**Kick-off memo: survey ROV for wrecks and subsea structures**

Our survey crews photograph wrecks, hulls and foundations and join the pictures into 3D records. Hired vehicles can't look up under a hull, and their lamps sit so close to the lens that silt shows as white specks. We need our own: a tethered, electrically driven underwater survey robot with a stills camera and wide-set lights. We expect to build 20 a year.

**It must**
- work in the sea at 500 m, permanently immersed (IP68);
- run at 2 knots ahead, move in every direction, and turn to and hold any attitude;
- light the subject from two strobes at least 1.3 m apart;
- float up by itself if power fails, no more than 1 kg light in sea water, and rest within 3° of level;
- carry 10 kg of customer equipment;
- weigh at most 120 kg in air, that equipment included, and lift on one crane hook;
- survive a 3 kN haul on its tether, from straight up to 40° below level astern.

**It must fit**
- a deck pallet 1.8 m wide and 1.6 m long when rigged to dive;
- a door 0.8 m wide with the camera, lights and their carriers taken off.

**Given equipment**
- Tether 14 mm across, with fibres, four power cores, a signal pair and an earth core.
- Surface supply: 300 V DC, 13 A, 3.9 kW in all.
- Stills camera: body 120 × 90 × 52 mm, wide-angle lens 66 mm across.
- One multibeam sonar, one scanning sonar and one line laser from our stock.

**Cost**
Aim for a works cost of €45,000 a vehicle, without cameras, sonars and laser. There is no separate tooling budget. Processes and suppliers are open.

Crews service it on deck with hand tools, so a fault in one drive or lamp must not mean stripping the vehicle.

The designer's answer:

## What 500 m, 2 knots and a hauled tether ask for

- Pressure: 1,025 × 9.81 × 500 = 5.0 MPa.
- Drag at 2 knots (1.03 m/s), taking 0.5 m² of front and a coefficient of 1.2: ½ × 1,025 × 1.2 × 0.5 × 1.03² ≈ 330 N, without the tether.
- Tether haul: 3 kN, about three times the vehicle's weight.
- Supply: 13 A for everything.

## Choosing a layout that can look up

| Choice | Taken | Alternative, and why it loses |
|---|---|---|
| Thrusters | Four level, 35° off the centreline; four leaned 45° through the float | Four level and two upright: cannot drive pitch, roll and heave separately |
| Upper four | Leaned | Upright: 480 N of lift, but nothing ahead |
| Motor housing | Oil-filled, at sea pressure | Air-filled: a shaft seal turning at 3,000 rpm against 50 bar |
| Strobe carriers | Removable booms | Frame 1.3 m wide: fails the 0.8 m door |
| Main pod's connectors | Radial, on a middle hub | On the end caps: the leads come off for every opening either way, but here their looms inside would have to be parted too |

Each thruster gives 120 N standing. Ahead, the lower four give 4 × 120 × cos 35° = 393 N and the upper four 4 × 120 × 0.5 = 240 N. The lower four alone would have little left over the drag, since thrust falls with speed. Upward, the upper four give at most 340 N: there they run in reverse, against their nozzles' shape, as the stern pair does ahead. Their reverse thrust has to be measured.

To hold any attitude the vehicle must not right itself strongly. I estimate 21 mm between weight and buoyancy: 99 × 9.81 × 0.021 = 20 N m at most. At mid-height the upper thrust lines pass 0.35 m fore and aft of the middle, so they give 4 × 85 × 0.35 = 119 N m in pitch. When they push ahead, that same moment presses the bow down. The lower four, 0.11 m below mid-height, lift it with only 44 N m. To stay level, the upper four can therefore add about 240 × 44 / 119 = 89 N, which makes some 480 N ahead in all.

## A thruster with no air to crush

A frameless motor, 48 × 56 mm, drives the propeller directly. The propeller takes the motor's rated 1.2 N m at 2,200 rpm: 276 W at the shaft. An ideal ducted propeller would need 193 W for 120 N, so the figure is plausible. The motor's peak is 2.4 N m.

The 8 mm shaft runs in a 608 bearing in front and a 688 behind. The 608's bonded fit locates it; should that slip, a shoulder at the 688 catches the thrust after 0.3 mm.

A piston behind a rolling diaphragm pressurises the oil. Its spring gives 20 to 39 N over 779 mm², so the oil stays 0.25 to 0.5 bar above the sea and any leak goes outward. Two lip seals, back to back, then see under 1 bar.

The pilot camera's tilt drive reuses the nose cap, both bearings and the bearing plate, which serves the cost aim. Its can is dry, so the sea pushes the shaft in with 50 mm² × 5 MPa = 250 N. With a 2 mm lip and friction of 0.2, seal drag is about 0.2 N m; the gearmotor gives 0.6 N m.

## Dry housings and the dome

| Housing | Free wall, mm | Hoop stress p·r/t |
|---|---|---|
| Main pod, 160 across | 5 | 80 MPa |
| Survey pod, 110 across | 5 | 55 MPa |
| Camera, 194 across | 5 at the waist | 97 MPa |

Aluminium 6061-T6 yields at about 276 MPa. Caps and hub seal with two O-rings on each spigot.

The stills camera looks through a glass hemisphere, 108 across and 6 thick: 5 × 54 / (2 × 6) = 23 MPa of compression. A flat window would narrow the wide lens's view. The camera points 32° down, close ahead of the bow frame, with the laser on top of it; that keeps the length inside the pallet.

## Putting the strobes out wide

Two 22 mm tubes leave the forward posts at 47° and are tied by a crossbar, which also carries the camera, together with a rest on the sonar's bracket. The strobes stand 1.48 m apart. Beyond the crossbar each boom overhangs 310 mm to the strobe's ball: a 100 N knock gives 31 N m, or 67 MPa. Split clamps release booms and crossbar for the door. Ball joints aim the strobes by hand.

## When someone hauls on the tether

The termination must not carry the pull. A braided grip takes it to an eye in the steel frame, and the tether lies in a slack loop between the two. The eye overhangs the stern posts by 195 mm, so a 4 × 48 mm girder leads its load along the top rail.

The stern's tubes are 4 thick; elsewhere the frame's are 1.5. Shared by stiffness, a level 3 kN haul puts about 1 kN on each stern post. Over the 294 mm below the side rail that is 147 N m, or 168 MPa. With 1.5 walls all round, each post would take 0.75 kN and see 238 MPa, above the roughly 205 MPa at which 316 yields.

A yoke hooked under both top rails gives the single lifting point.

## Foam and trim

Closed-cell foam of 300 kg/m³ is rated for 500 m. The float lies on top; the lower plate is hollowed astern, because the survey rig loads the bow. Five steel plates of 0.6 kg each in water set the trim. Two of them sit amidships and come off for a payload.

## Making twenty a year without tools

| Pieces | Material | Process and what it asks |
|---|---|---|
| Rails, posts, booms | 316 tube | End rails bent to one radius, 80; posts and side rails sawn and coped; all these welded; booms sawn |
| Yoke, lugs, gussets, girder | 316 | Laser-cut flat; only the girder is rolled |
| Float, lower plate | Foam, painted | Routed from both sides; bonded threaded inserts |
| Skids | HDPE | Milled |
| Cans, caps, lamps, housings | 6061 | Turned; bores that must align are cut in one chucking |
| Saddles, stands, camera cage | Acetal | Milled; inside corners follow the cutter |
| Propellers, nozzles, strobe clamps | PA12 | Powder-printed; no mould |
| Trays | 5052 | Laser-cut, one fold |

Motors, drivers, bearings, seals, connectors, glass, LED modules and clips are bought.

## Power and leads

Eight motors at 380 W and 14 A at 24 V through a converter of about 90 % come to 3.4 kW. The controller must hold the motors' sum under 11.5 A, because all eight at peak would ask for 21 A.

Each thruster has its own fuse and plug. The fuses sit inside the main pod, though, so once a short in one drive has blown its fuse, the crew must unplug all sixteen leads and take the whole pod out. I won't release the vehicle for building until each has an electronic fuse in series, which the crew resets from the surface and which has broken a short at 300 V DC on test before the melting fuse went. The melting fuse stays, because a failed electronic one may no longer open. The model still lacks the electronic fuses. The tilt drive's fuse sits in the main pod too. Those of the side lamps, and of the camera link that feeds the strobes, sit in the survey pod, which a blown one means opening. All these must become resettable, which the model lacks too. The hub has 16 ports. Most long leads are tied to the frame away from the nozzles, and many inside the housings have service loops.

## Building it and getting back in

1. Weld and polish the frame.
2. Build the main pod from its hub outward and screw it to the bearers.
3. Lower the float over the yoke; pass the upper thrusters down its ducts.
4. Screw on the lower plate with the survey pod; add termination and lower thrusters.
5. Add lamps, sonar, camera, booms and harness; trim in a tank.

A thruster comes out after two hose clips and one plug. Once its leads are unplugged, its bonding strap and four clamp screws are undone and the tether's grip is unshackled, the main pod can be lowered 62 mm and drawn out astern with the float in place.

## Check against the brief

| Target | Verdict |
|---|---|
| 500 m, IP68 | To be tested; tube walls up to 97 MPa; the camera's 18 mm end cap, as a free disc, 1.24 × 5 × 90² / 18² = 155 MPa, and up to twice that, 310 MPa, beside its middle port, above yield: the cap must be thicker unless a closer sum with its spigot's support clears it; the anodes' life in permanent immersion is still to be worked out |
| 2 knots | To be tested; about 480 N standing, held level, against about 330 N and the tether's drag, which must be worked out for the length let out |
| Any attitude | To be tested; 119 N m against 20 N m in pitch |
| Strobes 1.3 m apart | Met as set: 1.48 m |
| At most 1 kg light, within 3° | To be tested; estimate 0.6 kg, which lifts it without power unless the tether weighs more in water (to be asked), and 1° |
| 10 kg equipment | To be tested; four M6 inserts take it, and it must bring foam for its weight in water beyond the midship plates |
| 120 kg | To be weighed; first estimate 88 kg, 99 kg with 500 m foam, oil and leads, 109 kg with equipment, and up to 4 kg more for the foam it brings |
| One hook | To be tested; the yoke gives one lifting eye |
| 3 kN haul | To be tested; estimate under 200 MPa, hardly below the 205 MPa yield, so girder and welds need a detailed sum first |
| Pallet 1.8 × 1.6 m | Met as set: about 1.60 × 1.52 m, with the tether's grip and slack loop hanging |
| Door 0.8 m | Met: about 0.71 m |
| 300 V, 13 A | To be tested; motors held to 11.5 A and 1.2 A for the converter make 12.7 A, and voltage lost in a long tether eats into the rest, so the motors' limit must be set for its length |
| Deck service | Missed for a blown drive fuse, which means taking out the main pod, and for a side lamp's or the strobes', which means opening the survey pod; the rest to be tested: a lamp needs one screw and one plug, a thruster two clips and one plug |
| €45,000 | Not costed; shared drive parts, printing, routing and drawn tube serve it; a priced parts list is due before release |

Weak spots still open: hauled 45° sideways while held fast, the frame bears only about 2 kN. I have yet to ask the survey crews whether that can happen; if so, the stern posts need bracing. The small righting height leaves level trim sensitive to added kit, so each kit must be trimmed in the tank with its own weights or foam. Fresh water needs the midship plates off and some extra foam.

design.py (build123d, millimetres) builds the pieces and their assembly, and ends with product, the parts list, where each made piece names the folder of its shop programs. Its other words: bodies: what moves as one, the first standing still; joins: how the copies of a body hold; joints: a tree, each at 0 in the pose drawn; stops: copies that meet at the end of a range; springs: their two ends; cables: drawn only; order: each copy with the way it comes from, and how far; show: about six seconds of the product at work; bends: pressed aside as the other moves; yearly: how many are made in a year; spec: the ratings, loads, sizes and flows of such a product; drives: what moves each axis; tools: tool points with their payload; balances: it walks, flies, swims or balances. Part 1 of 6:

FILE: design.py
"""Eight-thruster survey ROV with a stills camera and two lighting booms. +x is the bow, +y port, z = 0 the underside of the skids."""

from functools import cache
from math import atan2, cos, degrees, pi, radians, sin, sqrt, tan

from build123d import *


# ---------------------------------------------------------------- fasteners: A4 stainless, set with thread lock where they have no lock nut
PITCH = {3: 0.5, 4: 0.7, 5: 0.8, 6: 1, 8: 1.25, 12: 1.5, 20: 1.5}
CLEAR = {3: 3.4, 4: 4.5, 5: 5.5, 6: 6.6, 8: 9}
KEY = {2: 2, 3: 2.5, 4: 3, 5: 4, 6: 5}
CAP_HEAD = {3: 5.5, 4: 7, 5: 8.5, 6: 10}
BUTTON_HEAD = {6: (10.5, 3.3)}
NUT = {5: (8, 4.7, 6.2), 6: (10, 5.2, 7)}  # across flats, steel, over the insert
SINK = 2.24  # ISO 10642 head, in thread diameters
PORT = 12  # M12 x 1.5 bulkhead port
FINE = 1  # pitch of the caps' and bezels' threads
SLIP = 0.1  # play of a spigot, or of a clamp before it is drawn shut
PRESS = 0.01  # interference of a bearing in its seat
BOND = 0.04  # play of a bonded seat
SLIT, PINCH_LUG, PINCH_REACH = 5, 10, 16  # slit collars: gap, thickness and height of the two lugs
LEAD = 0.5  # lead-in chamfer
EDGE_BREAK = 0.3  # on cut edges that a hand meets
GASKET_T = 1  # plastic between glass and metal

# ---------------------------------------------------------------- frame
TUBE, TUBE_WALL = 22, 1.5
STERN_WALL = 4  # the stern's rails and posts carry the tether's pull
FLOOD_HOLE, POST_FLOOD, SIDE_FLOOD = 4, 22, 45  # posts and side rails flood, vent and drain this far from each end
RAIL_Y, RAIL_APEX, RAIL_SWEEP, RAIL_BEND = 310, 392, 12, 80
Z_LOW, Z_MID, Z_TOP = 66, 360, 455
POST_X = 225
COPE = 6  # a coped tube ends this far from the axis that it meets
SKIN = 4  # the float stands this far outside the rails' centre line, the lower plate a shim's thickness less
LUG_W, LUG_T, LUG_X, LUG_Z = 30, 3, 236, 28
LUG_SLOT, SHIM_T = (11, 7), 1.6  # slots and a washer more or less take up the weldment's scatter
BEARER_Y, BEARER_W, BEARER_T = 98, 24, 6
GUSSET_FROM = 24  # its straight edge, outward of the thruster's axis
YOKE_X, YOKE_TOP, YOKE_NECK, YOKE_BAND = 52, 612, 52, 11
YOKE_BEAM = [(305, 470), (296, 476), (110, 500), (YOKE_NECK, 532)]  # upper edge of the beam that carries the eye to both top rails
YOKE_HOLES = (180, 474)  # tooling holes on the beam's neutral axis
YOKE_HOOK, YOKE_HOOK_Z = (268, 292), 438  # its ends hook under the rails
TOW_X, TOW_Z, TOW_R, TOW_HOLE, TOW_PLATE_X = -420, 474, 14, 8.5, -321
GIRDER_T, GIRDER_H, GIRDER_LEG = 4, 48, [(-232, 36), (40, 14)]  # its legs taper: x and height
GIRDER_NOTCH = (10, 13)  # a cable tie passes
BOW_EYE_SPAN, BOW_EYE_REACH = 44, 100
BOND_X = 0  # stud of the strap from the frame to the pod
ANODE_X, ANODE_D, ANODE_H = -30, 28, 14
BUTTON_ANODE, SURVEY_ANODE_R, CAMERA_ANODE_R = (20, 10), 41, 80  # on the housings that aren't bonded to the frame
RAIL_CORNER = RAIL_APEX - RAIL_Y * tan(radians(RAIL_SWEEP))
NOSE_X = RAIL_APEX - RAIL_BEND * (1 / cos(radians(RAIL_SWEEP)) - 1) + SKIN
SIDE_Y = RAIL_Y + SKIN
LUG_TOP = Z_LOW - sqrt((TUBE / 2) ** 2 - SKIN**2)
BEARER_Z = Z_TOP - BEARER_T / 2
BEND_X, BEND_Y = RAIL_BEND * tan(radians(45 - RAIL_SWEEP / 2)) - RAIL_CORNER, RAIL_Y - RAIL_BEND  # centre of a corner bend astern
GIRDER_Z, GIRDER_R = BEARER_Z + BEARER_T, RAIL_BEND - sqrt((TUBE / 2) ** 2 - (BEARER_T / 2) ** 2)

# ---------------------------------------------------------------- float and lower plate
FLOAT_Z, FLOAT_TOP, FLOAT_EDGE = Z_TOP + TUBE / 2, 552, 12
STERN_SLOPE_X, STERN_SLOPE = -325, 26
DUCT_X, DUCT_Y, DUCT_D, DUCT_LEAN = 158, 123, 134, 45
POD_WAYS = [(660, 148, 24), (660, 102, 42)]  # stepped bed of the pod: length, width, depth
CLAMP_WAYS = [(34, 172, 24), (34, 126, 46)]
YOKE_WAYS, EYE_WAY = [(18, 616, 14), (18, 540, 36), (18, 240, 68)], (9, 118, FLOAT_TOP - FLOAT_Z)
WAY_R = 11
GIRDER_WAYS, GIRDER_ROOM = [(YOKE_X, 20), (-100, 30), (-231, 42)], 3  # stepped groove for the tow girder: forward end and depth; room at each side
STERN_HOLLOW_X, STERN_HOLLOW_Y, STERN_HOLLOW_RIM = -308, 150, 20  # it vents along the pod's bed and up the lifting eye's slot
TOW_WAY, TIE_WAY = (-370, 80, 22, 24), (22, 36, 2)  # room for the tow eye, and for the ties round the top rail
BLOCK_Y, BLOCK_T, LONG_BLOCK, SHORT_BLOCK = (116, 276), 82, (-50, 45), (59, 132)  # foam under the float, either side of the yoke
FLOAT_BOLT_X, SLEEVE_D, SLEEVE_BORE, SLEEVE_SEAT = 255, 20, 7, 12
INSERT_D, INSERT_L, INSERT_GROOVES = 14, 22, (-5, -10, -15)
TRIM_L, TRIM_H, TRIM_T, TRIM_HOLES = 190, 46, 6, 154
TRIM_LOW, TRIM_HIGH = (114, 31), (135, 509)  # x and z of the trim plates' middles
TRIM_VENTS = (-29, 17, 24, 6)  # four holes in the upper plates: place, spacings, diameter
RECESS_R = 16  # the trim plates' recesses run out in the cutter's radius
DISC_D, DISC_T, DISC_PCD = 102, 5, 84
BLANK_X, SCAN_X = -200, 318
SCAN_D, SCAN_H = 48, 58
SCAN_FOOT, SCAN_SCREWS, SCAN_LEAD_X, SCAN_LEAD_D = (64, 16), 57, 19, 24
HOOP_D, HOOP_SPAN, HOOP_H, HOOP_TURN = 5, 80, 72, 15
PLATE_T, PLATE_EDGE = Z_LOW - TUBE / 2, 8
PLATE_Z, PLATE_SKIN = 3, SKIN - SHIM_T  # the foam's underside stands clear of the deck
SKID_Y, SKID_SIZE, SKID_SCREWS, SKID_SEAT = (-282, 0, 282), (460, 36, 10), (-213, -70, 70, 213), 2
CHANNEL_Y, CHANNEL_H = (30, 258), 12  # the relief between keel and skids
ISLAND, ISLAND_H, ISLAND_BEVEL, ISLAND_R = [(200, 60), (130, 130)], 20, 8, 25
WEIGHT_X, WEIGHT_Y, WEIGHT_RIM, WEIGHT_R, WEIGHT_T, WEIGHTS = -197, (46, 244), 16, 12, 3, (2, 1)  # trim weights under the stern, to starboard and to port
WEIGHT_SCREWS, POCKET_Z = [(-280, 95), (-280, 195)], 26
BALLAST_SHIFT, BALLAST = 340, (1, 1)  # the same plates amidships, in the starboard and the port channel
HOLLOW_Y, HOLLOW_X, HOLLOW_RIB, HOLLOW_PAD, DECK_T = 62, -40, (-298, -262), (-185, 128), 12  # the stern is hollowed from below, but for a rib and a pad for its inserts
HOLLOW_VENTS, HOLLOW_VENT_D = [(-312, 215), (-150, 215)], 10
PAYLOAD_X, PAYLOAD_SCREWS = 40, (80, 200)

# ---------------------------------------------------------------- thruster: z runs from the nozzle's outlet to the tail
NOZZLE_D, NOZZLE_BORE, NOZZLE_L = 130, 120, 64
STRUTS, STRUT_T, SPIDER_Z, SPIDER_PCD = 3, 6, 46, 45
PROP_D, BLADES, PROP_PITCH = 117, 5, 110
BLADE = [(11, 22, 3.6), (35, 38, 2.8), (60, 44, 2)]  # radius, chord, thickness
HUB_D, HUB_Z = 26, (14, 42)
BODY_D = 56
NOSE_Z, NOSE_D, NOSE_FACE, CAN_Z, TAIL_Z, TAIL_END = 46, 32, 60, (76, 209), 255, 272
TAIL_R, TAIL_BOSS, TAIL_ROOM = 15, 24, 32
BOOT_Z, BOOT_FLAT, BOOT_L, BOOT_ROLL = 222, 26, 50, 30
HEX_H, SOCKET_SHANK, SOCKET_NOSE = 5, 8, 15
SEAL_BORE, CAP_THREAD, CAP_LAND, CAP_RELIEF, CAP_SPIGOT = 51, 50, 9, 2.5, 20
PUSH_D, PUSH_L, PUSH_SCREW, PUSH_MOUTH_L, PUSH_GROOVE = 48, 16, 4.5, 7.5, 12  # caps that carry wires are pushed in and held by radial screws
PUSH_SUNK = 0.3  # their heads lie this far under the can's skin, in bare seats that bond the can to its earthed cap
CORD, CORD_GROOVE, CORD_DEPTH = 2, 2.65, 1.6  # small O-rings and their grooves
STATOR_D, STATOR_BORE, STATOR_Z, END_TURNS, ROTOR_D = 48, 28, (105, 161), 5, 27
SHAFT_D, SHAFT_BODY, SHAFT_START, SHAFT_THREAD_TO = 8, 10, 3, 12
TRACK_D, TRACK_END = 7.9, 60  # ahead of its journal a shaft is ground, and chromed to 8 h11 for the seal; the bearing passes over it
WASHER = (6.4, 12, 1.6)
FRONT_BEARING, FRONT_BEARING_Z = (8, 22, 7), 62  # 608
REAR_BEARING, WEB_Z = (8, 16, 5), (168, 178)  # 688 in the bearing plate
END_PLAY = 0.3
LIP_SEAL, LIP_GRIP, CASE_GRIP = (8, 16, 5), 0.8, 0.2  # a free lip is this much narrower than its shaft, a case this much wider than its bore
PIN_D, PIN_L, PIN_Z = 3, 16, 39.5
WEB_PCD, WEB_WIRE_D = 34, 6
EARTH_R, EARTH_LUG, EARTH_WASHER = 19.3, (11, 0.8, 2.2), 0.6
PISTON_BORE, PISTON_D, PISTON_T, PISTON_EDGE = 34, 29, 11, 1.5  # oil compensator
DIAPHRAGM_T, DIAPHRAGM_RIM, DIAPHRAGM_SEAT = 0.4, (40, 1.2), 1  # its rim is squeezed a sixth in the tail cap's recess
BONNET_Z, BONNET_NOTCH = 234, 6
BONNET_SCREWS, BONNET_PCD, BONNET_SEAT, BONNET_FLUSH = 4, 47, 13, (3, 262)
PISTON_FLOOR, PISTON_STROKE, PISTON_RESERVE = 252, 17, 10
STEM_D, STEM_CLIP, SPRING_ROOM, SPRING_SEAT, OIL_SPRING = 6, (5, 11, 0.7), 18, 269, (1.4, 17)
CLIP_GROOVE = 1.1  # for DIN 6799, as wide as the narrowest grooving tool
FILL_FLAT, FILL_SHANK, FILL_NOSE, FILL_CAP = 12, 7, 4, (9, 6.5)
BLEED_Z, BLEED_R, BLEED_FLAT, BLEED_SCREW = 71, 27, 9, (4, 8)
DRIVER_D, DRIVER_LEG, DRIVER_H, DRIVER_POT = 39, 6, 16, 26
CRADLE_L, CRADLE_W, CRADLE_DROP, CRADLE_SCREWS, CRADLE_SEAT = 76, 34, 40, 16, 6
CLIP_W, CLIP_T, CLIP_SPAN, CLIP_LOCK = 10, 0.8, 60, (8, 16)
LOWER_Z, LOWER_TOE, LOWER_GRIP = 165, 35, 127
PEDESTALS = [(200, 195), (-228, 172)]
PILLAR_D, FOOT_D, FOOT_T, FOOT_PCD = 32, 64, 8, 50
UPPER_SUNK, UPPER_GRIP = 45, 160
WEDGE_BASE, WEDGE_OUT, WEDGE_SCREWS = 21, 58, (42, 18)  # angled saddle; its screws: outward, and apart
WEDGE_UP = BEARER_Z - FLOAT_TOP + (UPPER_SUNK + UPPER_GRIP) * cos(radians(DUCT_LEAN))

# ---------------------------------------------------------------- pressure housings
SPIGOT, SPIGOT_SCREW, SPIGOT_WALL, SPIGOT_SCREWS = 32, 7, 12, 3
MOUTH, MOUTH_L = 1.4, 11  # a tube is this much wider as far as its screw holes, so that they never touch an O-ring
SKIM = 2  # the tubes' sealing bores are this much wider than the drawn tube
BIG_CORD, BIG_GROOVE, BIG_DEPTH, GROOVES = 3.5, 4.7, 2.8, (16, 25)
POD_D, POD_BORE, POD_Z, POD_END, POD_CAP = 160, 152, 418, 300, 16
HUB_L, HUB_FLAT, HUB_FLAT_L, HUB_PORT_PITCH, HUB_PORT_ROWS = 130, 74, 120, 30, 4
STERN_PORT_AT, STERN_EARTH_AT = (20, -44), (44, 12)
FINGER_W, FINGER_T, FINGER_L, FINGER_PRESS = 8, 0.5, 14, 0.5  # earthing springs of the main pod's tubes
PRY_D, PRY_REACH, PRY_DEPTH = 16, 3, 3  # two notches in each cap's shoulder take a screwdriver
POD_CLAMP_X, POD_CLAMP_T, POD_CLAMP_WALL, POD_EAR, POD_SLIT = 277, 18, 7, 22, -48
SURVEY_D, SURVEY_BORE, SURVEY_Z, SURVEY_X, SURVEY_CAP = 110, 102, 205, (-156, 176), 14
SURVEY_PORTS, SURVEY_PORT_R = 5, 27
STAND_X, STAND_WAIST, STAND_TOE, STAND_FOOT_T, STAND_SCREWS, STAND_SLIT = (-110, 110), 44, 10, 12, 144, 22
TRAY_EAR, TRAY_BEND = 5, {2: 2, 3: 4, 4: 5}  # the bend's inside radius goes by the sheet's thickness
POD_TRAY, SURVEY_TRAY, CAMERA_TRAY = (116, 168, 34, 2), (80, 262, 23, 3), (130, 78, 49, 4)  # width, length, underside below the axis, thickness
BOARD_T, STANDOFF_L, STANDOFF_D = 1.6, 10, 4.2
POD_BOARD, POD_BOARD_HOLES, POD_BOARD_Z = (100, 140), (90, 130), 92
TRIGGER_BOARD, TRIGGER_HOLES, TRIGGER_Z = (70, 44), (60, 34), 50
SURVEY_BOARD, SURVEY_HOLES, SURVEY_BOARD_Z = (76, 90), (66, 80), 216
UNIT_SCREWS = 90  # spacing of the screws that hold a unit to its tray
SWITCH, COMPUTER, COMPUTER_Z = (56, 104, 22), (56, 140, 36), 92
COUPLER_SCREWS, COUPLER_MOUTH = 15, 9  # sockets under the trays' outer ends
STERN_SOCKET, STERN_PLUG, STERN_SOCKET_Z = (28, 40, 16), (24, 28, 11), POD_BOARD_Z + (UNIT_SCREWS - COUPLER_SCREWS) / 2
DATA_COUPLER, DATA_PLUG, DATA_COUPLER_Z = (18, 40, 16), (11.7, 28, 8), 232  # RJ45, IEC 60603-7
CONVERTER, CONVERTER_HOLES = (61, 58, 12.7), (50.8, 48.3)  # DOSA half brick
COMPASS, COMPASS_HOLES, PROBE = (44, 30, 11), 36, (12, 6, 3)
PLUG_D, PLUG_L, PLUG_HEX, PLUG_SHANK = 22, 36, 19, 12
TETHER_D, TETHER_Z, TETHER_X, TETHER_CAP, RESTRICTOR_L = 14, 108, (-420, -270), 45, 130
TETHER_GLAND, PENETRATOR_SHANK, PENETRATOR_D, PENETRATOR_L, PENETRATOR_FLOOR = 20, 16, 24, 45, 10
PENETRATOR_WAIST, TETHER_VENT_R = (19, 28, 38), 18
GRIP_AT, GRIP_DIP, GRIP_D, GRIP_L = (-500, 284), 38, 18, 300
SHACKLE_D, SHACKLE_W, SHACKLE_L, STROP_D, STROP_EYE = 8, 16, 32, 6, 22
TETHER_STAND_X, TETHER_STAND_SCREWS, TETHER_COLLAR = (-352, -284), 86, (63, 8)

# ---------------------------------------------------------------- survey camera: z runs forward to the mouth, y up
CAMERA_MOUTH, CAMERA_DIP = (628, 219), 32
CAMERA_D, CAMERA_BORE, CAMERA_L, CAMERA_CAP = 194, 178, 205, 18
PORT_Z, PORT_STOP, PORT_OPENING = -44, 6, 94
CAMERA_STEP = (184, 12)  # in the mouth: diameter, depth
CAMERA_WAIST, CAMERA_WAIST_Z = 184, (-160, -84)  # the bore is relieved between the cage's rings
DOME_R, DOME_WALL, DOME_SUNK, DOME_SEAL_Z, DOME_CUSHION = 54, 6, 12, -9, 104
DOME_RING, DOME_RING_T, DOME_PCD, DOME_SCREWS = (105, 150), 6, 138, 6
CAMERA_PORT_R = 48
BODY_SIZE, BODY_Z, LENS_D, LENS_Z = (120, 90, 52), -136, 66, -32
LENS_MOUNT = (42, 6)  # M42 x 1 lens thread
TRIPOD, TRIPOD_L = 6.35, 10  # 1/4-20 UNC tripod socket, and its screw's length
CAGE_Z, CAGE_T, CAGE_WALL, CAGE_GAP = (-22, -178), 28, 14, 2
CAGE_SEAT = 191  # the cage's rings lie in shallow grooves, so that the housing can't slide out
CAGE_EAR, CAGE_EAR_H, CAGE_SCREW_X, CAGE_PAD, CAGE_PAD_W, CAGE_PAD_SCREWS = 132, 30, 120, 116, 110, 84
CAGE_EYES, CAGE_EYE_D = [(106, 16), (26, 105)], 5  # through the rings' faces, at each ear and pad
CAGE_PLATE_Z, CAGE_PLATE_T, CAGE_WINDOW = (-192, 6), 12, (62, 104)
LINK_T, LINK_H, COLLAR_D = 16, 18, 38
LINK_KEY_AT, LINK_KEY_SEAT = 122, 18  # a screw keys each link to the crossbar
REST_D, REST_L, REST_SCREWS = 16, 130, 70
LASER_D, LASER_L, LASER_NOSE, LASER_RISE, LASER_DIP = 26, 125, 106, 32, 6
LASER_SEAMS = [(-12, 5), (79, 5), (94, 1.5)]  # z and width
KNUCKLE, KNUCKLE_D, KNUCKLE_W = (178, -79), 22, 10  # y and z of the laser's pivot
LASER_BASE, LASER_BASE_SCREWS, LASER_TIES = (84, 18, 70), (72, 50), (20, 70)
BRACKET_Z, BRACKET_T, BRACKET_BAR, BRACKET_ARM = 88, 8, (300, 335, 530), (568, 110)
BRACKET_WINDOW = (456, 172, 54)  # between sonar and camera: middle, length, width
BRACKET_SCREWS, SPACER_D = [(317, 200), (350, 36)], 20
BEAM_X, BEAM_SIZE, BEAM_SCREWS = 488, (126, 112, 66), (80, 80)
BEAM_SLOT, BEAM_BAND = (104, 26, 26), (16, 20)  # window frame: width, height, below the top; band: width, from the back
BEAM_TIE_X = 428

# ---------------------------------------------------------------- booms and lamps
BAR_X, BAR_Z, BAR_SHORT, BOOM_ANGLE = 352, 324, 28, 47
BOOM_FROM, BOOM_TO = 13, 373  # along the boom from the post's axis
SPLIT_T, SPLIT_GAP, SPLIT_SCREW = 16, 2, 17  # split clamps
ROOT_X, ROOT_H, ROOT_SCREWS = (-24, 66), 46, [(-17.5, 13), (42, SPLIT_SCREW)]
JUNCTION_X, JUNCTION_W, JUNCTION_GRIP = (-66, 22), 48, 70
END_AT, END_SIZE, END_BORE, END_BOLT, END_STUD = 350, (70, 34, 34), 24, 13, 44
END_SET = (4, 6)  # a set screw from below presses the boom into its socket
SLEEVE_FLOAT, SLEEVE_AF = (210, 346), 60
BLOCK_FLOAT, BLOCK_SIZE, BLOCK_R, TAPE_T, TAPE_SHORT = (152, 364), (48, 92), 5, 0.5, 7
SLAB, SLAB_T = (200, 340), 24
STAY_X, STAY_POST, STAY_SHANK = 12, (20, 30), 5.5
BALL_D, BALL_NECK, BALL_RISE, BALL_SHANK = 25, 9, 26, 10
BALL_RING, BALL_CORD, BALL_GROOVE = 20.5, 2.5, 2.8
JAW_SPAN, JAW_W, JAW_T, JAW_SEAT, JAW_HOLE = 50, 26, 8, 19.5, 14
GUIDE_Y, GUIDE_L, JAW_SPRING = 9.5, 36, (0.8, 9)  # a pin and a spring keep the two jaws in line and open while they are slack
KNOB_SCREW, LEVER_L, LEVER_RISE, LEVER_TURN = 40, 60, 15, -150
JAW_GAP = BALL_D / sqrt(2) - JAW_SEAT / 2
SPARE_LEAN, SPARE_STEM = 5, 86
STROBE_DIP, STROBE_TOE, STROBE_OUT, STROBE_UP, STROBE_GRIP = 32, 6, 59, 44, 50
STUD_INSERT = (10, 12)  # M8 heat-set insert
STROBE_WALL, STROBE_EAR, STROBE_EAR_AT = 5, 22, 155
LAMP_NOSE, LAMP_RIM, LAMP_SEAT, LAMP_FLOOR, LAMP_BACK, MODULE_BACK = 12, 5, 13, -62, -76, -36
WINDOW_T, WINDOW_LAND, WINDOW_SEAL_Z = 15, 6, 5
WINDOW_SEAT = LAMP_NOSE - WINDOW_T - 2 * GASKET_T
NECK_D = 58
BIG_WINDOW, SMALL_WINDOW = 62, 52
LAMP_ROOM = {BIG_WINDOW: 44, SMALL_WINDOW: 35}
FLOOD_HOLLOW, STROBE_HOLLOW, SIDE_HOLLOW = (64, -37, -18), (70, -58, -18), (50, -58, -18)  # the lamps are hollowed behind their LED plates: diameter, from, to
FLOOD_D, FLOOD_LIP, FLOOD_SKIRT, FLOOD_BODY = 88, 12, 12, [(82, -13), (82, -30), (77, -31), (77, -38), (70, -39), (70, -46), (63, -47), (63, -53), (NECK_D, -54)]
FLOOD_RIBS = [(78, 82, -19, 2.5), (78, 82, -25, 2.5), (55, NECK_D, -56, 1.5), (55, NECK_D, -71.5, 1.5)]  # the grooves between them: root, skin, z, width
STROBE_D, SIDE_D, BEZEL_LIP, BEZEL_SKIRT, SIDE_EYE = 78, 68, 5, 5, 34
PEG_HOLES, PEG_PCD, PEG_D = 4, 57, 2.5
LINER_D, LINER_L, LINER_GAP, LINER_SQUEEZE = 36, 38, 17, 0.6
RAIL_CLIP_L, RAIL_CLIP_TAIL, RAIL_CLIP_T = 32, 29, 1
RING_AT, RING_WALL, RING_T, RING_ARM = (52, -58), 6, 12, 18
FLOOD_GRIP, SIDE_GRIP = 64, 19  # the ring lies this far behind the lamp's z = 0
BOW_CLIP_Y, BOW_DIP, STERN_CLIP_Z, STERN_TOE = 325, 27, 299, 9
SIDE_CLIP_X, SIDE_BAND_Z = (-155, -5), -45

# ---------------------------------------------------------------- harness
LEAD_D, THIN_D, SONAR_LEAD_D, LOOM_D, EARTH_D, PIGTAIL_D, CORE_D = 9, 7, 12, 4, 2.5, 3.5, 1.6
TIE_W, TIE_T, TIE_Z, HIGH_TIE_Z = 4.8, 1, (128, 170, 245), 405
SIDE_TIE_X, TOP_TIE_X, BOW_TIE_Y, BAR_TIE_Y = (110, -95, 55), (120, -110), (130, 215), (205, 280)
CROSS_TIE_X, CROSS_TIE_Z, LASER_TIE_Y = (-58, -42), (148, 92), -140
SPLICE_D, SPLICE_L, SPLICE_AT, SPLICE_WAY = 22, 160, (243, -284, 288), (9, 0, -16)
TERMINALS = [(x, y) for y in (-52, 2) for x in (-33, -11, 11, 33)]  # on the Controller board
OUTLETS = [(x, y + 4) for x, y in TERMINALS]  # the thrusters' on the Power board
FUSES, FUSE_HOLE = [(0, 45), *[(x + 11, y) for y in (-37, -5) for x, _ in OUTLETS[:4]]], 2.7  # the converter's and the thrusters' fuse holders
FEEDS = [(x, 56) for x in (-30, 0, 30)]
TRIGGER_PLUGS = [(x, -14) for x in (-18, -6, 6, 18)]
COMPASS_PLUG, LEAK_PLUGS, TRIGGER_LEAK = (40, -12), [(x, -24) for x in (40, 29)], (29, -7)
SURVEY_FRONT, SURVEY_MIDDLE, SURVEY_REAR = [(x, 38) for x in (-21, -7, 7, 21)], [(x, -21) for x in (-29, 0, 29)], [(x, -38) for x in (-18, 2, 19)]
LASER_OUTLET = (31, 16)

# ---------------------------------------------------------------- pilot camera on its tilt drive
TILT_AT, TILT_GRIP, TILT_ARM, TILT_WEB, TILT_END, TILT_FLOOR = (318, 253, 250), 108, 22, (96, 106), 196, 184
TILT_SHAFT_START, TILT_PIN_Z, TILT_AXIS_Z = 26, 33, -2
TILT_SET_Z, TILT_SET_WAY = 91, 4  # the shaft's set screw, and its way in through the nose cap's spigot
TILT_MOUTH = CAN_Z[0] + 0.3  # the nose cap seats on the bearing plate, and clamps it
TILT_HOLLOW = (50, 110, 180)
GEARMOTOR_D, GEARMOTOR_L, GEARMOTOR_SHAFT, GEARMOTOR_REACH = 25, 62, 4, 21
PILOT_D, PILOT_L, PILOT_HOLDER_T, PILOT_BOSS = 44, 84, 16, 20

MIN_Z = (Align.CENTER, Align.CENTER, Align.MIN)
MAX_Z = (Align.CENTER, Align.CENTER, Align.MAX)
CUT = Mode.SUBTRACT
SIDES = (-1, 1)  # starboard, port
X, Y, Z = Vector(1, 0, 0), Vector(0, 1, 0), Vector(0, 0, 1)


# ================================================================ sketches and features that several pieces share
def polar(r, angle):
    return r * cos(radians(angle)), r * sin(radians(angle))


def facing(at, z, x=None):
    """The place whose origin is at and whose z axis is z."""
    return Location(Plane(Vector(at), x_dir=x, z_dir=z))


def outline(points, plane=Plane.XY):
    """A face through the points; a third number rounds that corner."""
    with BuildSketch() as sketch:
        with BuildLine():
            Polyline([p[:2] for p in points], close=True)
        make_face()
        for p in points:
            if len(p) > 2:
                fillet(sketch.vertices().sort_by_distance((p[0], p[1], 0))[0], p[2])
    return plane * sketch.sketch


def half_section(points):
    """The half section of a round piece, from (diameter, z) or (diameter, z, corner radius)."""
    return outline([(p[0] / 2, *p[1:]) for p in points], Plane.XZ)


def both_sides(points):
    return [*points, *[(-p[0], *p[1:]) for p in reversed(points) if p[0]]]


def inside_corners(sketch):
    face = sketch.faces()[0]
    return [v for v in face.outer_wire().vertices() if sum(face.is_inside((v.X + a, v.Y + b, 0)) for a, b in (polar(0.2, 10 * k + 3) for k in range(36))) > 19]


def round_tool(points):
    return Solid.revolve(half_section(points).face(), 360, Axis.Z)


def drilled(d, depth):
    """A blind hole with the drill's point."""
    return round_tool([(0, 0), (d, 0), (d, -depth), (0, -depth - d / 2 / tan(radians(59)))])


def bored(d, depth):
    return round_tool([(0, 0), (d, 0), (d, -depth), (0, -depth)])


def tapped(m, depth):
    """A blind thread; its tap drill goes three pitches deeper."""
    core, floor = round(m - PITCH[m] + 0.001, 1), depth + 3 * PITCH[m]
    return round_tool([(0, LEAD), (m, LEAD), (m, -depth), (core, -depth), (core, -floor), (0, -floor - core / 2 / tan(radians(59)))])


def sunk(m, depth, below=0):
    """A clearance hole, countersunk for ISO 10642."""
    d = SINK * m + 2 * below
    return round_tool([(0, 0), (d, 0), (CLEAR[m], (CLEAR[m] - d) / 2), (CLEAR[m], -depth), (0, -depth)])


def cut(tool, places):
    """Takes the tool out of the piece that is being built, at each place."""
    with Locations(*places):
        add(tool, mode=CUT)


def ring_of(count, r, z, way=1, start=0):
    """Places on a bolt circle, looking along +z or -z."""
    return [facing((*polar(r, start + 360 * k / count), z), Z * way) for k in range(count)]


def radial(count, r, z, start=90):
    return [facing((*polar(r, a), z), polar(1, a), Z) for a in (start + 360 * k / count for k in range(count))]


def groove(root, out, z, width):
    """A turned groove whose middle is at z."""
    revolve(half_section([(root, z - width / 2), (out, z - width / 2), (out, z + width / 2), (root, z + width / 2)]), Axis.Z, mode=CUT)


def open_groove(root, skin, z, width):
    """A turned groove in an outside face, with both edges broken."""
    wall = [(root, width / 2), (skin - 2 * EDGE_BREAK, width / 2), (skin + 2 * EDGE_BREAK, width / 2 + 2 * EDGE_BREAK)]
    revolve(half_section([*[(d, z - half) for d, half in wall], *[(d, z + half) for d, half in wall[::-1]]]), Axis.Z, mode=CUT)


def hollow_out(bore, d, start, end):
    """Widens a bore to d between two heights."""
    groove(bore - 1, d, (start + end) / 2, end - start)


def plan(grow):
    """The rails' centre line, grown outward."""
    corner, apex, r = RAIL_APEX + grow / cos(radians(RAIL_SWEEP)) - (RAIL_Y + grow) * tan(radians(RAIL_SWEEP)), RAIL_APEX + grow / cos(radians(RAIL_SWEEP)), RAIL_BEND + grow
    return outline(both_sides([(corner, -RAIL_Y - grow, r), (apex, 0, r), (corner, RAIL_Y + grow, r)]))


def collar(bore, outside, centre, slit_angle, foot, inside_r, lug=PINCH_LUG, reach=PINCH_REACH):
    """A slit collar with its two pinch lugs, grown on to the outline foot."""
    with BuildSketch() as sketch:
        add(foot)
        with Locations(Pos(*centre) * Rot(0, 0, slit_angle)):
            Circle(outside / 2)
            Rectangle(outside / 2 + reach, SLIT + 2 * lug, align=(Align.MIN, Align.CENTER))
        fillet(inside_corners(sketch), inside_r)
        with Locations(Pos(*centre) * Rot(0, 0, slit_angle)):
            Circle((bore + SLIP) / 2, mode=CUT)
            Rectangle(outside / 2 + reach, SLIT, align=(Align.MIN, Align.CENTER), mode=CUT)
    return sketch.sketch


def pinch(outside, centre, slit_angle, lug=PINCH_LUG, reach=PINCH_REACH):
    """Where the head of a collar's pinch screw bears."""
    return Pos(*centre) * Rot(0, 0, slit_angle) * facing((outside / 2 + reach - 6, SLIT / 2 + lug, 0), Y)


def pinch_holes(place):
    cut(bored(CLEAR[5], PINCH_LUG + 1), [place])
    cut(bored(5, SLIT + 2 * PINCH_LUG), [place])


# ================================================================ frame: 316 tube and plate, TIG welded, polished
RAIL_PATH = [(0, -RAIL_Y), (RAIL_CORNER, -RAIL_Y), (RAIL_APEX, 0), (RAIL_CORNER, RAIL_Y), (0, RAIL_Y)]
CORNERS = [(a, b) for a in (1, -1) for b in SIDES]  # bow starboard, bow port, stern starboard, stern port
GUSSET_AXIS = Vector(DUCT_X, DUCT_Y) + Vector(polar((UPPER_SUNK + UPPER_GRIP) * sin(radians(DUCT_LEAN)), 45))
GUSSET_HOLES = [Pos(GUSSET_AXIS) * Rot(0, 0, 45) * Pos(WEDGE_SCREWS[0], s * WEDGE_SCREWS[1] / 2, BEARER_T / 2) for s in SIDES]


def rail_half(wall):
    """Two halves are welded into an airtight ring, which bears 500 m with 37 MPa."""
    with BuildPart() as rail:
        with BuildLine():
            FilletPolyline(RAIL_PATH, radius=RAIL_BEND)
        with BuildSketch(Plane((*RAIL_PATH[0], 0), z_dir=X)):
            Circle(TUBE / 2)
            Circle(TUBE / 2 - wall, mode=CUT)
        sweep()
    return rail.part


def make_rail_half():
    return rail_half(TUBE_WALL)


def make_stern_rail():
    return rail_half(STERN_WALL)


def coped_tube(span, wall, from_end, ways):
    """A tube along x between two tubes that run along z. It has holes near both ends, so that it keeps neither air nor water."""
    with BuildPart() as tube:
        with BuildSketch(Plane.YZ):
            Circle(TUBE / 2)
            Circle(TUBE / 2 - wall, mode=CUT)
        extrude(amount=span / 2 - COPE, both=True)
        with GridLocations(span, 0, 2, 1):
            Cylinder(TUBE / 2, 2 * TUBE, mode=CUT)
        cut(bored(FLOOD_HOLE, TUBE / 2), [facing(X * s * (span / 2 - from_end) + way * TUBE / 2, way) for s in SIDES for way in ways])
    return tube.part


def make_post():
    return coped_tube(Z_TOP - Z_LOW, TUBE_WALL, POST_FLOOD, [Y])


def make_stern_post():
    return coped_tube(Z_TOP - Z_LOW, STERN_WALL, POST_FLOOD, [Y])


def make_side_rail():
    return coped_tube(2 * POST_X, TUBE_WALL, SIDE_FLOOD, [Z, -Z])


def make_plate_lug():
    with BuildPart() as lug:
        with BuildSketch():
            Rectangle(LUG_W, LUG_TOP - LUG_Z, align=(Align.CENTER, Align.MIN))
            Circle(LUG_W / 2)
            SlotOverall(*LUG_SLOT, mode=CUT)
        extrude(amount=LUG_T)
    return lug.part


def make_bearer():
    with BuildPart() as bearer:
        with BuildSketch():
            add(Pos(0, -BEARER_Y) * plan(-TUBE / 2))
            Rectangle(2 * RAIL_APEX, BEARER_W, mode=Mode.INTERSECT)
        extrude(amount=BEARER_T / 2, both=True)
        cut(bored(6, BEARER_T), [Pos(x, 0, BEARER_T / 2) for x in (-POD_CLAMP_X, -FLOAT_BOLT_X, ANODE_X, FLOAT_BOLT_X, POD_CLAMP_X)])
        cut(bored(5, BEARER_T), [Pos(BOND_X, 0, BEARER_T / 2)])
    return bearer.part


def make_gusset():
    with BuildPart() as gusset:
        with BuildSketch():
            add(plan(-TUBE / 2))
            with Locations(Pos(GUSSET_AXIS) * Rot(0, 0, 45) * Pos(GUSSET_FROM, 0)):
                Rectangle(RAIL_BEND, 1.2 * RAIL_BEND, align=(Align.MIN, Align.CENTER), mode=Mode.INTERSECT)
        extrude(amount=BEARER_T / 2, both=True)
        cut(bored(CLEAR[5], BEARER_T), GUSSET_HOLES)
    return gusset.part


def make_lifting_yoke():
    """Stands on both bearers, and is swung in between the top rails, which it takes in its forked ends."""
    tip, corner, knee, shoulder = YOKE_BEAM
    hook = [(YOKE_HOOK[0], BEARER_Z + BEARER_T, 20), (YOKE_HOOK[1], YOKE_HOOK_Z, 10), (RAIL_Y, YOKE_HOOK_Z), (RAIL_Y, Z_TOP), (tip[0], Z_TOP + TUBE / 4)]
    with BuildPart() as yoke:
        with BuildSketch():
            add(outline(both_sides([*hook, tip, corner, (*knee, 60), (*shoulder, 8), (YOKE_NECK, FLOAT_TOP + 4, 6), (0, YOKE_TOP + 6, 14)])))
            add(outline(both_sides([(YOKE_NECK - YOKE_BAND, FLOAT_TOP + 2, 3), (0, YOKE_TOP - YOKE_BAND, 5)])), mode=CUT)
            with Locations((0, POD_Z)):
                Circle(POD_D / 2 + 4, mode=CUT)  # straddles the pod
            with Locations(*[(s * RAIL_Y, Z_TOP) for s in SIDES]):
                Circle(TUBE / 2, mode=CUT)
            with Locations(*[(s * YOKE_HOLES[0], YOKE_HOLES[1]) for s in SIDES]):
                Circle(CLEAR[6] / 2, mode=CUT)
        extrude(amount=BEARER_T / 2, both=True)
    return yoke.part


def make_tow_plate():
    """Joins the stern's top rail to both bearers."""
    with BuildPart() as plate:
        with BuildSketch():
            add(plan(-TUBE / 2))
            with Locations((TOW_PLATE_X, 0)):
                Rectangle(RAIL_BEND, 2 * BEARER_Y - BEARER_W, align=(Align.MAX, Align.CENTER), mode=Mode.INTERSECT)
        extrude(amount=BEARER_T / 2, both=True)
    return plate.part


def girder_plan(end, grow=0):
    """A U inside the stern's top rail, whose legs reach forward to x = end."""
    def within(r):
        return outline([(end, -BEND_Y - r), (end, BEND_Y + r), (BEND_X - r, BEND_Y + r, r), (BEND_X - r, -BEND_Y - r, r)])

    return within(GIRDER_R + grow) - within(GIRDER_R - GIRDER_T - grow)


def girder_side():
    """The girder from the side: x, and the height over its foot."""
    back, (width, high) = BEND_X - RAIL_BEND, GIRDER_NOTCH
    with BuildSketch() as sketch:
        add(outline([(back, 0), (GIRDER_LEG[-1][0], 0), *GIRDER_LEG[::-1], (BEND_X + GIRDER_T, GIRDER_H), (back, GIRDER_H)]))
        with Locations((TOP_TIE_X[1], 0)):
            RectangleRounded(width, 2 * high, 2, mode=CUT)
    return sketch.sketch


# The tow eye overhangs the stern posts by 195. The girder stands on tow plate, bearers and gussets, and is stitch-welded to the top rail as far as the yoke.
# With 3 kN at the eye, three times the vehicle's weight, from straight up to 40 degrees down, and the lower rail held fast, the frame stays under 200 MPa.
def make_tow_girder():
    with BuildPart() as girder:
        extrude(girder_plan(GIRDER_LEG[-1][0]), GIRDER_H, dir=Z)
        extrude(Plane.XZ * girder_side(), RAIL_Y, both=True, mode=Mode.INTERSECT)
    return girder.part


def make_tow_eye():
    """Stands on the tow plate against the girder, and reaches over the rail. It takes the tether's pull."""
    rail, heel, top = SKIN - NOSE_X, BEND_X - GIRDER_R, TOW_Z + TOW_R
    with BuildPart() as eye:
        with BuildSketch():
            add(outline([(heel, GIRDER_Z), (heel, top), (TOW_X, top), (TOW_X, TOW_Z - TOW_R), (rail - TUBE / 2 - 5, Z_TOP), (rail, Z_TOP), (rail, GIRDER_Z)]))
            with Locations((TOW_X, TOW_Z)):
                Circle(TOW_R)
                Circle(TOW_HOLE / 2, mode=CUT)
            with Locations((rail, Z_TOP)):
                Circle((TUBE + SLIP) / 2, mode=CUT)
        extrude(amount=BEARER_T / 2, both=True)
    return eye.part


# ================================================================ float
DUCTS = [facing((a * DUCT_X, b * DUCT_Y, FLOAT_TOP), Vector(a, b, 0).normalized() * sin(radians(DUCT_LEAN)) - Z * cos(radians(DUCT_LEAN)), Vector(b, -a, 0)) for a, b in CORNERS]
FLOAT_BOLTS = [Pos(a * FLOAT_BOLT_X, b * BEARER_Y, FLOAT_TOP) for a, b in CORNERS]
LOW_TRIMS = [facing((a * TRIM_LOW[0], b * (RAIL_Y + PLATE_SKIN), TRIM_LOW[1]), Y * b, X) for a, b in CORNERS]
HIGH_TRIMS = [facing((a * TRIM_HIGH[0], b * (SIDE_Y - TRIM_T), TRIM_HIGH[1]), Y * b, X * -a) for a, b in CORNERS]
TRIM_SCREWS = [Pos(s * TRIM_HOLES / 2, 0) for s in SIDES]
DISCS = [Pos(BLANK_X, 0, FLOAT_TOP), Pos(SCAN_X, 0, FLOAT_TOP)]
DISC_SCREWS = ring_of(3, DISC_PCD / 2, 0, start=180)
INSERTS = [*[trim * p for trim in HIGH_TRIMS for p in TRIM_SCREWS], *[disc * p for disc in DISCS for p in DISC_SCREWS]]
SCAN_BOLTS = [Pos(0, s * SCAN_SCREWS / 2) for s in SIDES]
SCAN_PORT = facing((SCAN_LEAD_X, 0, -SCAN_FOOT[1]), -Z)
BOW_TIED = [(RAIL_APEX - y * tan(radians(RAIL_SWEEP)), -y) for y in BOW_TIE_Y]
RIM_WAYS = [(TOW_WAY[0], 0, 0, *TOW_WAY[1:]), *[(x, s * RAIL_Y, 0, *TIE_WAY) for x in TOP_TIE_X for s in SIDES], *[(*p, 90 - RAIL_SWEEP, *TIE_WAY) for p in BOW_TIED]]


def way_radius(length):
    return min(WAY_R, length / 2 - 0.3)


def girder_way(end):
    with BuildSketch() as sketch:
        add(girder_plan(end, GIRDER_ROOM))
        with Locations(*[(end, s * (BEND_Y + GIRDER_R - GIRDER_T / 2)) for s in SIDES]):
            Circle(GIRDER_T / 2 + GIRDER_ROOM)
    return sketch.sketch


def astern(rim, y):
    """The point at y on a line that follows the stern's sweep, rim ahead of the rail."""
    return rim - RAIL_APEX + abs(y) * tan(radians(RAIL_SWEEP)), y


def stern_hollow():
    y = STERN_HOLLOW_Y
    return outline([(*p, WAY_R) for p in ((STERN_HOLLOW_X, -y), (STERN_HOLLOW_X, y), *[astern(STERN_HOLLOW_RIM, at) for at in (y, 0, -y)])])


@cache
def float_skin():
    slope = [(STERN_SLOPE_X, FLOAT_TOP), (-RAIL_APEX - 20, FLOAT_TOP), (-RAIL_APEX - 20, FLOAT_TOP - (RAIL_APEX + 20 + STERN_SLOPE_X) * tan(radians(STERN_SLOPE)))]
    with BuildPart() as skin:
        extrude(Pos(0, 0, FLOAT_Z) * plan(SKIN), FLOAT_TOP - FLOAT_Z, dir=Z)
        extrude(outline(slope, Plane.XZ), 2 * RAIL_Y, both=True, mode=CUT)
        fillet([e for e in skin.edges() if e.bounding_box().min.Z > FLOAT_Z + 1], FLOAT_EDGE)
    return skin.part


# All foam is closed-cell PVC of 500 m grade, 300 kg/m3, which is twice the shop's foam; float and lower plate are sealed and painted with polyurethane
def make_float():
    with BuildPart() as foam:
        add(float_skin())
        with Locations(*DUCTS):
            Cylinder(DUCT_D / 2, 420, mode=CUT)
        for ways, places in ((POD_WAYS, [0]), (CLAMP_WAYS, [-POD_CLAMP_X, POD_CLAMP_X]), ([*YOKE_WAYS, EYE_WAY], [YOKE_X])):
            for length, width, depth in ways:
                with BuildSketch(Plane.XY.offset(FLOAT_Z)):
                    with Locations(*[(x, 0) for x in places]):
                        RectangleRounded(length, width, way_radius(length))
                extrude(amount=depth, mode=CUT)
        for x, y, turn, length, width, depth in RIM_WAYS:
            with BuildSketch(Plane.XY.offset(FLOAT_Z)):
                with Locations((x, y)):
                    RectangleRounded(length, width, way_radius(min(length, width)), rotation=turn)
            extrude(amount=depth, mode=CUT)
        for end, depth in GIRDER_WAYS:
            extrude(Pos(0, 0, FLOAT_Z) * girder_way(end), depth, dir=Z, mode=CUT)
        extrude(Pos(0, 0, FLOAT_Z) * stern_hollow(), GIRDER_WAYS[-1][1], dir=Z, mode=CUT)
        for trim in HIGH_TRIMS:
            with BuildSketch(Plane(trim * Pos(0, 0, RECESS_R) * Rot(90, 0, 0))):
                SlotCenterToCenter(TRIM_L + 1, 2 * RECESS_R)
            extrude(amount=TRIM_H / 2 + 1, both=True, mode=CUT)
        cut(bored(SLEEVE_D, FLOAT_TOP - FLOAT_Z), FLOAT_BOLTS)
        cut(drilled(INSERT_D, INSERT_L), INSERTS)
        cut(bored(SCAN_FOOT[0] + 1, SCAN_FOOT[1] + 1), DISCS[1:])
        cut(bored(SCAN_LEAD_D, FLOAT_TOP - FLOAT_Z), [DISCS[1] * Pos(SCAN_LEAD_X, 0)])  # the sonar's plug passes
    return foam.part


def float_block(start, end):
    with BuildPart() as block:
        with BuildSketch(Plane.YZ):
            RectangleRounded(BLOCK_Y[1] - BLOCK_Y[0], BLOCK_T, BLOCK_R)
        extrude(amount=end - start)
    return block.part


def make_long_block():
    return float_block(*LONG_BLOCK)


def make_short_block():
    return float_block(*SHORT_BLOCK)


def make_float_sleeve():
    d, length = SLEEVE_D - 2 * SLIP, FLOAT_TOP - BEARER_Z - BEARER_T
    with BuildPart() as sleeve:
        revolve(half_section([(13, 0), (d, 0), (d, LEAD - length), (d - 2 * LEAD, -length), (SLEEVE_BORE, -length), (SLEEVE_BORE, -SLEEVE_SEAT), (13, -SLEEVE_SEAT)]), Axis.Z)
    return sleeve.part


def make_float_insert():
    with BuildPart() as insert:
        Cylinder(INSERT_D / 2 - SLIP, INSERT_L - 2, align=MAX_Z)
        chamfer(insert.edges().filter_by(GeomType.CIRCLE), LEAD)
        Hole(6 / 2)
        for z in INSERT_GROOVES:  # they key it in the epoxy
            groove(INSERT_D - 2.5, INSERT_D, z, 2)
    return insert.part


def make_trim_plate():
    with BuildPart() as plate:
        with BuildSketch():
            RectangleRounded(TRIM_L, TRIM_H, 3)
        extrude(amount=TRIM_T)
        cut(sunk(6, TRIM_T), [p * Pos(0, 0, TRIM_T) for p in TRIM_SCREWS])
    return plate.part


def make_float_trim_plate():
    x, along, across, d = TRIM_VENTS
    with BuildPart() as plate:
        add(make_trim_plate())
        cut(bored(d, TRIM_T), [Pos(x + a * along / 2, b * across / 2, TRIM_T) for a, b in CORNERS])
    return plate.part


def make_blanking_disc():
    with BuildPart() as disc:
        Cylinder(DISC_D / 2, DISC_T + 1, align=MIN_Z)
        Hole(10 / 2)
        cut(sunk(6, DISC_T + 1), [Pos(0, 0, DISC_T + 1) * p for p in DISC_SCREWS])
    return disc.part


def make_sonar_base():
    with BuildPart() as base:
        Cylinder(DISC_D / 2, DISC_T, align=MIN_Z)
        cut(bored(CLEAR[6], DISC_T), [Pos(0, 0, DISC_T) * p for p in DISC_SCREWS])
        cut(bored(HOOP_D + SLIP, DISC_T), ring_of(4, HOOP_SPAN / 2, DISC_T, start=HOOP_TURN))
        Hole((SCAN_D + 1) / 2)
        cut(sunk(3, DISC_T), [Pos(0, 0, DISC_T) * p for p in SCAN_BOLTS])
    return base.part


def hoop(height, span=HOOP_SPAN):
    r = span / 2
    with BuildPart() as wire:
        with BuildLine(Plane.XZ):
            Line((r, 0), (r, height - r))
            CenterArc((0, height - r), r, 0, 180)
            Line((-r, height - r), (-r, 0))
        with BuildSketch(Plane((r, 0, 0))):
            Circle(HOOP_D / 2)
        sweep()
    return wire.part


def make_outer_hoop():
    return hoop(HOOP_H)


def make_inner_hoop():
    return hoop(HOOP_H - HOOP_D)


def make_bow_eye():
    return hoop(BOW_EYE_REACH, BOW_EYE_SPAN)


# ================================================================ lower plate and what stands on it
LUGS = [*[facing((x, s * SIDE_Y, LUG_Z), Y * s, X * -s) for s in SIDES for x in (-LUG_X, 0, LUG_X)], *[facing((s * NOSE_X, 0, LUG_Z), X * s, Y * s) for s in SIDES]]
SHIMS = [lug * Pos(0, 0, -SHIM_T) * Rot(0, 0, 90) for lug in LUGS]

FEET = [Pos(x, s * y, PLATE_T) * Rot(0, 0, -s * LOWER_TOE * (1 if x > 0 else -1)) for x, y in PEDESTALS for s in SIDES]
FOOT_SCREWS = ring_of(3, FOOT_PCD / 2, 0)
STAND_BOLTS = [Pos(x, s * STAND_SCREWS / 2, PLATE_T + ISLAND_H) for x in STAND_X for s in SIDES]
BRACKET_BOLTS = [Pos(x, s * y, PLATE_T) for x, y in BRACKET_SCREWS for s in SIDES]
TETHER_BOLTS = [Pos(x, s * TETHER_STAND_SCREWS / 2, PLATE_T) for x in TETHER_STAND_X for s in SIDES]
WEIGHT_BOLTS = [facing((x, s * y, POCKET_Z), -Z) for s in SIDES for x, y in WEIGHT_SCREWS]
BALLAST_BOLTS = [Pos(BALLAST_SHIFT, 0, CHANNEL_H - POCKET_Z) * p for p in WEIGHT_BOLTS]
SKID_BOLTS = [facing((x, y, SKID_SIZE[2]), -Z) for y in SKID_Y for x in SKID_SCREWS]
PAYLOAD_BOLTS = [Pos(PAYLOAD_X + a * PAYLOAD_SCREWS[0] / 2, b * PAYLOAD_SCREWS[1] / 2, PLATE_T + ISLAND_H) for a, b in CORNERS]
PLATE_INSERTS = [*[foot * p for foot in FEET for p in FOOT_SCREWS], *STAND_BOLTS, *TETHER_BOLTS, *BRACKET_BOLTS, *WEIGHT_BOLTS, *BALLAST_BOLTS, *SKID_BOLTS, *PAYLOAD_BOLTS, *SHIMS,
                 *[trim * p for trim in LOW_TRIMS for p in TRIM_SCREWS]]
CRADLE_BOLTS = [Pos(s * CRADLE_SCREWS / 2, 0) for s in SIDES]


def island():
    return outline(both_sides([(x, -y, ISLAND_R) for x, y in ISLAND[::-1]] + [(x, y, ISLAND_R) for x, y in ISLAND]))


def weight_outline(side=1, grow=0):
    """Its after edge follows the stern's sweep."""
    inner, outer = WEIGHT_Y[0] - grow, WEIGHT_Y[1] + grow
    after = [astern(WEIGHT_RIM - grow, y) for y in (outer, inner)]
    return outline([(x, side * y, WEIGHT_R + grow) for x, y in ((WEIGHT_X + grow, inner), (WEIGHT_X + grow, outer), *after)])


def plate_hollows(side):
    """They take the lift out of the stern, which would else need ballast against the survey rig. Each vents through the deck."""
    inner, outer, (aft, fore), (pad_x, pad_y) = HOLLOW_Y, WEIGHT_Y[1], HOLLOW_RIB, HOLLOW_PAD
    behind = [(aft, inner), (aft, outer), astern(WEIGHT_RIM, outer), astern(WEIGHT_RIM, inner)]
    ahead = [(HOLLOW_X, inner), (HOLLOW_X, outer), (pad_x, outer), (pad_x, pad_y), (fore, pad_y), (fore, inner)]
    return [outline([(x, side * y, WAY_R) for x, y in corners]) for corners in (behind, ahead)]


def skid_outline(grow=0):
    with BuildSketch() as sketch:
        SlotOverall(SKID_SIZE[0] + 2 * grow, SKID_SIZE[1] + 2 * grow)
    return sketch.sketch


def skid_beds():
    return [Pos(0, y) * skid_outline(0.5) for y in SKID_Y]


def make_lower_plate():
    inner, outer = CHANNEL_Y
    with BuildPart() as plate:
        extrude(Pos(0, 0, PLATE_Z) * plan(PLATE_SKIN), PLATE_T - PLATE_Z, dir=Z)
        fillet(plate.edges().group_by(Axis.Z)[0], PLATE_EDGE)
        extrude(Pos(0, 0, PLATE_T) * island(), ISLAND_H, dir=Z)
        chamfer(plate.edges().group_by(Axis.Z)[-1], ISLAND_BEVEL)
        for s in SIDES:
            extrude(outline([(s * inner, 0), (s * outer, 0), (s * (outer - CHANNEL_H), CHANNEL_H), (s * (inner + CHANNEL_H), CHANNEL_H)], Plane.YZ), RAIL_APEX + 10, both=True, mode=CUT)
            extrude(weight_outline(s, 1), POCKET_Z, dir=Z, mode=CUT)
            for hollow in plate_hollows(s):
                extrude(hollow, PLATE_T - DECK_T, dir=Z, mode=CUT)
            cut(bored(HOLLOW_VENT_D, DECK_T), [Pos(x, s * y, PLATE_T) for x, y in HOLLOW_VENTS])
        for bed in skid_beds():
            extrude(bed, SKID_SIZE[2], dir=Z, mode=CUT)
        cut(drilled(INSERT_D, INSERT_L + 1), [p * Pos(0, 0, 1) for p in PLATE_INSERTS])
    return plate.part


def make_skid():
    thick = SKID_SIZE[2]
    with BuildPart() as skid:
        extrude(skid_outline(), thick, dir=Z)
        cut(sunk(6, thick, SKID_SEAT), [Pos(x, 0, thick) for x in SKID_SCREWS])
    return skid.part


# Each plate weighs 0.6 kg in water. Those astern balance the survey rig on the bow, and stay; with them the vehicle floats level and is 0.6 kg light in the sea.
# The two amidships lie under the centre of buoyancy: they come off for fresh water or a payload, and the pitch stays as it is. Lift beyond theirs is added as foam.
def make_trim_weight():
    with BuildPart() as weight:
        extrude(weight_outline(), WEIGHT_T, dir=Z)
        cut(bored(CLEAR[6], WEIGHT_T), [Pos(x, y, WEIGHT_T) for x, y in WEIGHT_SCREWS])
    return weight.part


def make_pedestal():
    top = LOWER_Z - CRADLE_DROP - PLATE_T
    with BuildPart() as pedestal:
        revolve(half_section([(0, 0), (FOOT_D, 0), (FOOT_D, FOOT_T - 1), (FOOT_D - 2, FOOT_T), (PILLAR_D, FOOT_T, 3), (PILLAR_D, top), (0, top)]), Axis.Z)
        cut(bored(CLEAR[6], FOOT_T), [Pos(0, 0, FOOT_T) * p for p in FOOT_SCREWS])
        cut(tapped(5, 16), [Pos(0, 0, top) * p for p in CRADLE_BOLTS])
    return pedestal.part


CRADLE_TOP = -BODY_D / 2 + 4  # the trough is 4 deep and leaves a land at each side


def make_cradle():
    """The trough runs along x; its axis goes through the origin."""
    with BuildPart() as cradle:
        with BuildSketch(Plane.XY.offset(-CRADLE_DROP)):
            RectangleRounded(CRADLE_L, CRADLE_W, 2)
        extrude(amount=CRADLE_DROP + CRADLE_TOP)
        Cylinder(BODY_D / 2, CRADLE_L, rotation=(0, 90, 0), mode=CUT)
        cut(bored(CLEAR[5], CRADLE_DROP), CRADLE_BOLTS)
        cut(bored(9.5, CRADLE_DROP - CRADLE_SEAT), CRADLE_BOLTS)
    return cradle.part


WEDGE = Rot(0, DUCT_LEAN - 180, 0)  # in a saddle: its z is the vehicle's up, its x points inboard


def make_angled_saddle():
    def at(out, up):
        p = (WEDGE * Pos(-out, 0, up)).position
        return p.X, p.Z

    end, (tip_x, tip_z) = CRADLE_L / 2, at(WEDGE_OUT, WEDGE_UP)
    heel = tip_x - (-CRADLE_DROP - tip_z) / tan(radians(DUCT_LEAN))
    with BuildPart() as saddle:
        side = [(-end, CRADLE_TOP), (end, CRADLE_TOP), (end, -CRADLE_DROP), (WEDGE_BASE, -CRADLE_DROP, 4.5), (WEDGE_BASE, tip_z + WEDGE_BASE - tip_x), (tip_x, tip_z), (heel, -CRADLE_DROP, 4.5), (-end, -CRADLE_DROP)]
        extrude(outline(side, Plane.XZ), CRADLE_W / 2, both=True)
        Cylinder(BODY_D / 2, CRADLE_L, rotation=(0, 90, 0), mode=CUT)
        cut(tapped(5, 16), [WEDGE * Pos(-WEDGE_SCREWS[0], s * WEDGE_SCREWS[1] / 2, WEDGE_UP) for s in SIDES])
    return saddle.part


# ================================================================ thruster
# In its nozzle the propeller takes the rated 1.2 N m at 2200 rpm standing, and gives 120 N; it reaches 3000 rpm only under way.
# It stands nose up with its bleed screw out, is pumped full through the valve in its tail, and is degassed under oil in a vacuum chamber.
# With the screw back in, oil is pumped on until the clip on the piston's stem stands 10 out, and the valve is capped: of 93 ml, 7.8 are then in reserve.
# The sea and a spring bear on a rolling diaphragm of 779 mm2, which has no sliding seal: the oil stays 0.25 to 0.5 bar above the sea at any depth.
# Cold and depth take 2 ml of the reserve, and the rest of the stroke takes 70 K of warming. Two lip seals, back to back and packed with grease, face oil and sea.
SPIDER_SCREWS = ring_of(STRUTS, SPIDER_PCD / 2, SPIDER_Z, -1, 90)
WEB_SCREWS, WEB_WIRES = ring_of(2, WEB_PCD / 2, 0), ring_of(2, WEB_PCD / 2, 0, start=90)
TAIL_EARTH = facing((*polar(EARTH_R, 150), CAN_Z[1] - PUSH_L), -Z, polar(1, 42))
BOOT = facing((BOOT_FLAT, 0, BOOT_Z), X)
FILL = facing((0, BOOT_FLAT, BOOT_Z), Y)
BLEED = facing((0, -BLEED_R, BLEED_Z), -Y, Z)
BONNET_BOLTS = ring_of(BONNET_SCREWS, BONNET_PCD / 2, BONNET_Z, start=45)
PISTON_Z = PISTON_FLOOR - PISTON_STROKE + PISTON_RESERVE  # its outer face
CLIP_Z = TAIL_END + PISTON_RESERVE


def cap_spigot(face, way):
    """From a cap's shoulder: the sealing land, a relief, and the thread."""
    land, root = SEAL_BORE - SLIP, CAP_THREAD - 1.6
    steps = [(land, 0), (land, CAP_LAND - LEAD), (land - 2 * LEAD, CAP_LAND), (root, CAP_LAND), (root, CAP_LAND + CAP_RELIEF), (CAP_THREAD, CAP_LAND + CAP_RELIEF), (CAP_THREAD, CAP_SPIGOT - 0.8), (root, CAP_SPIGOT)]
    return [(d, face + way * z) for d, z in steps]


def cap_groove(face, way):
    groove(SEAL_BORE - 2 * CORD_DEPTH, SEAL_BORE, face + way * CAP_LAND / 2, CORD_GROOVE)
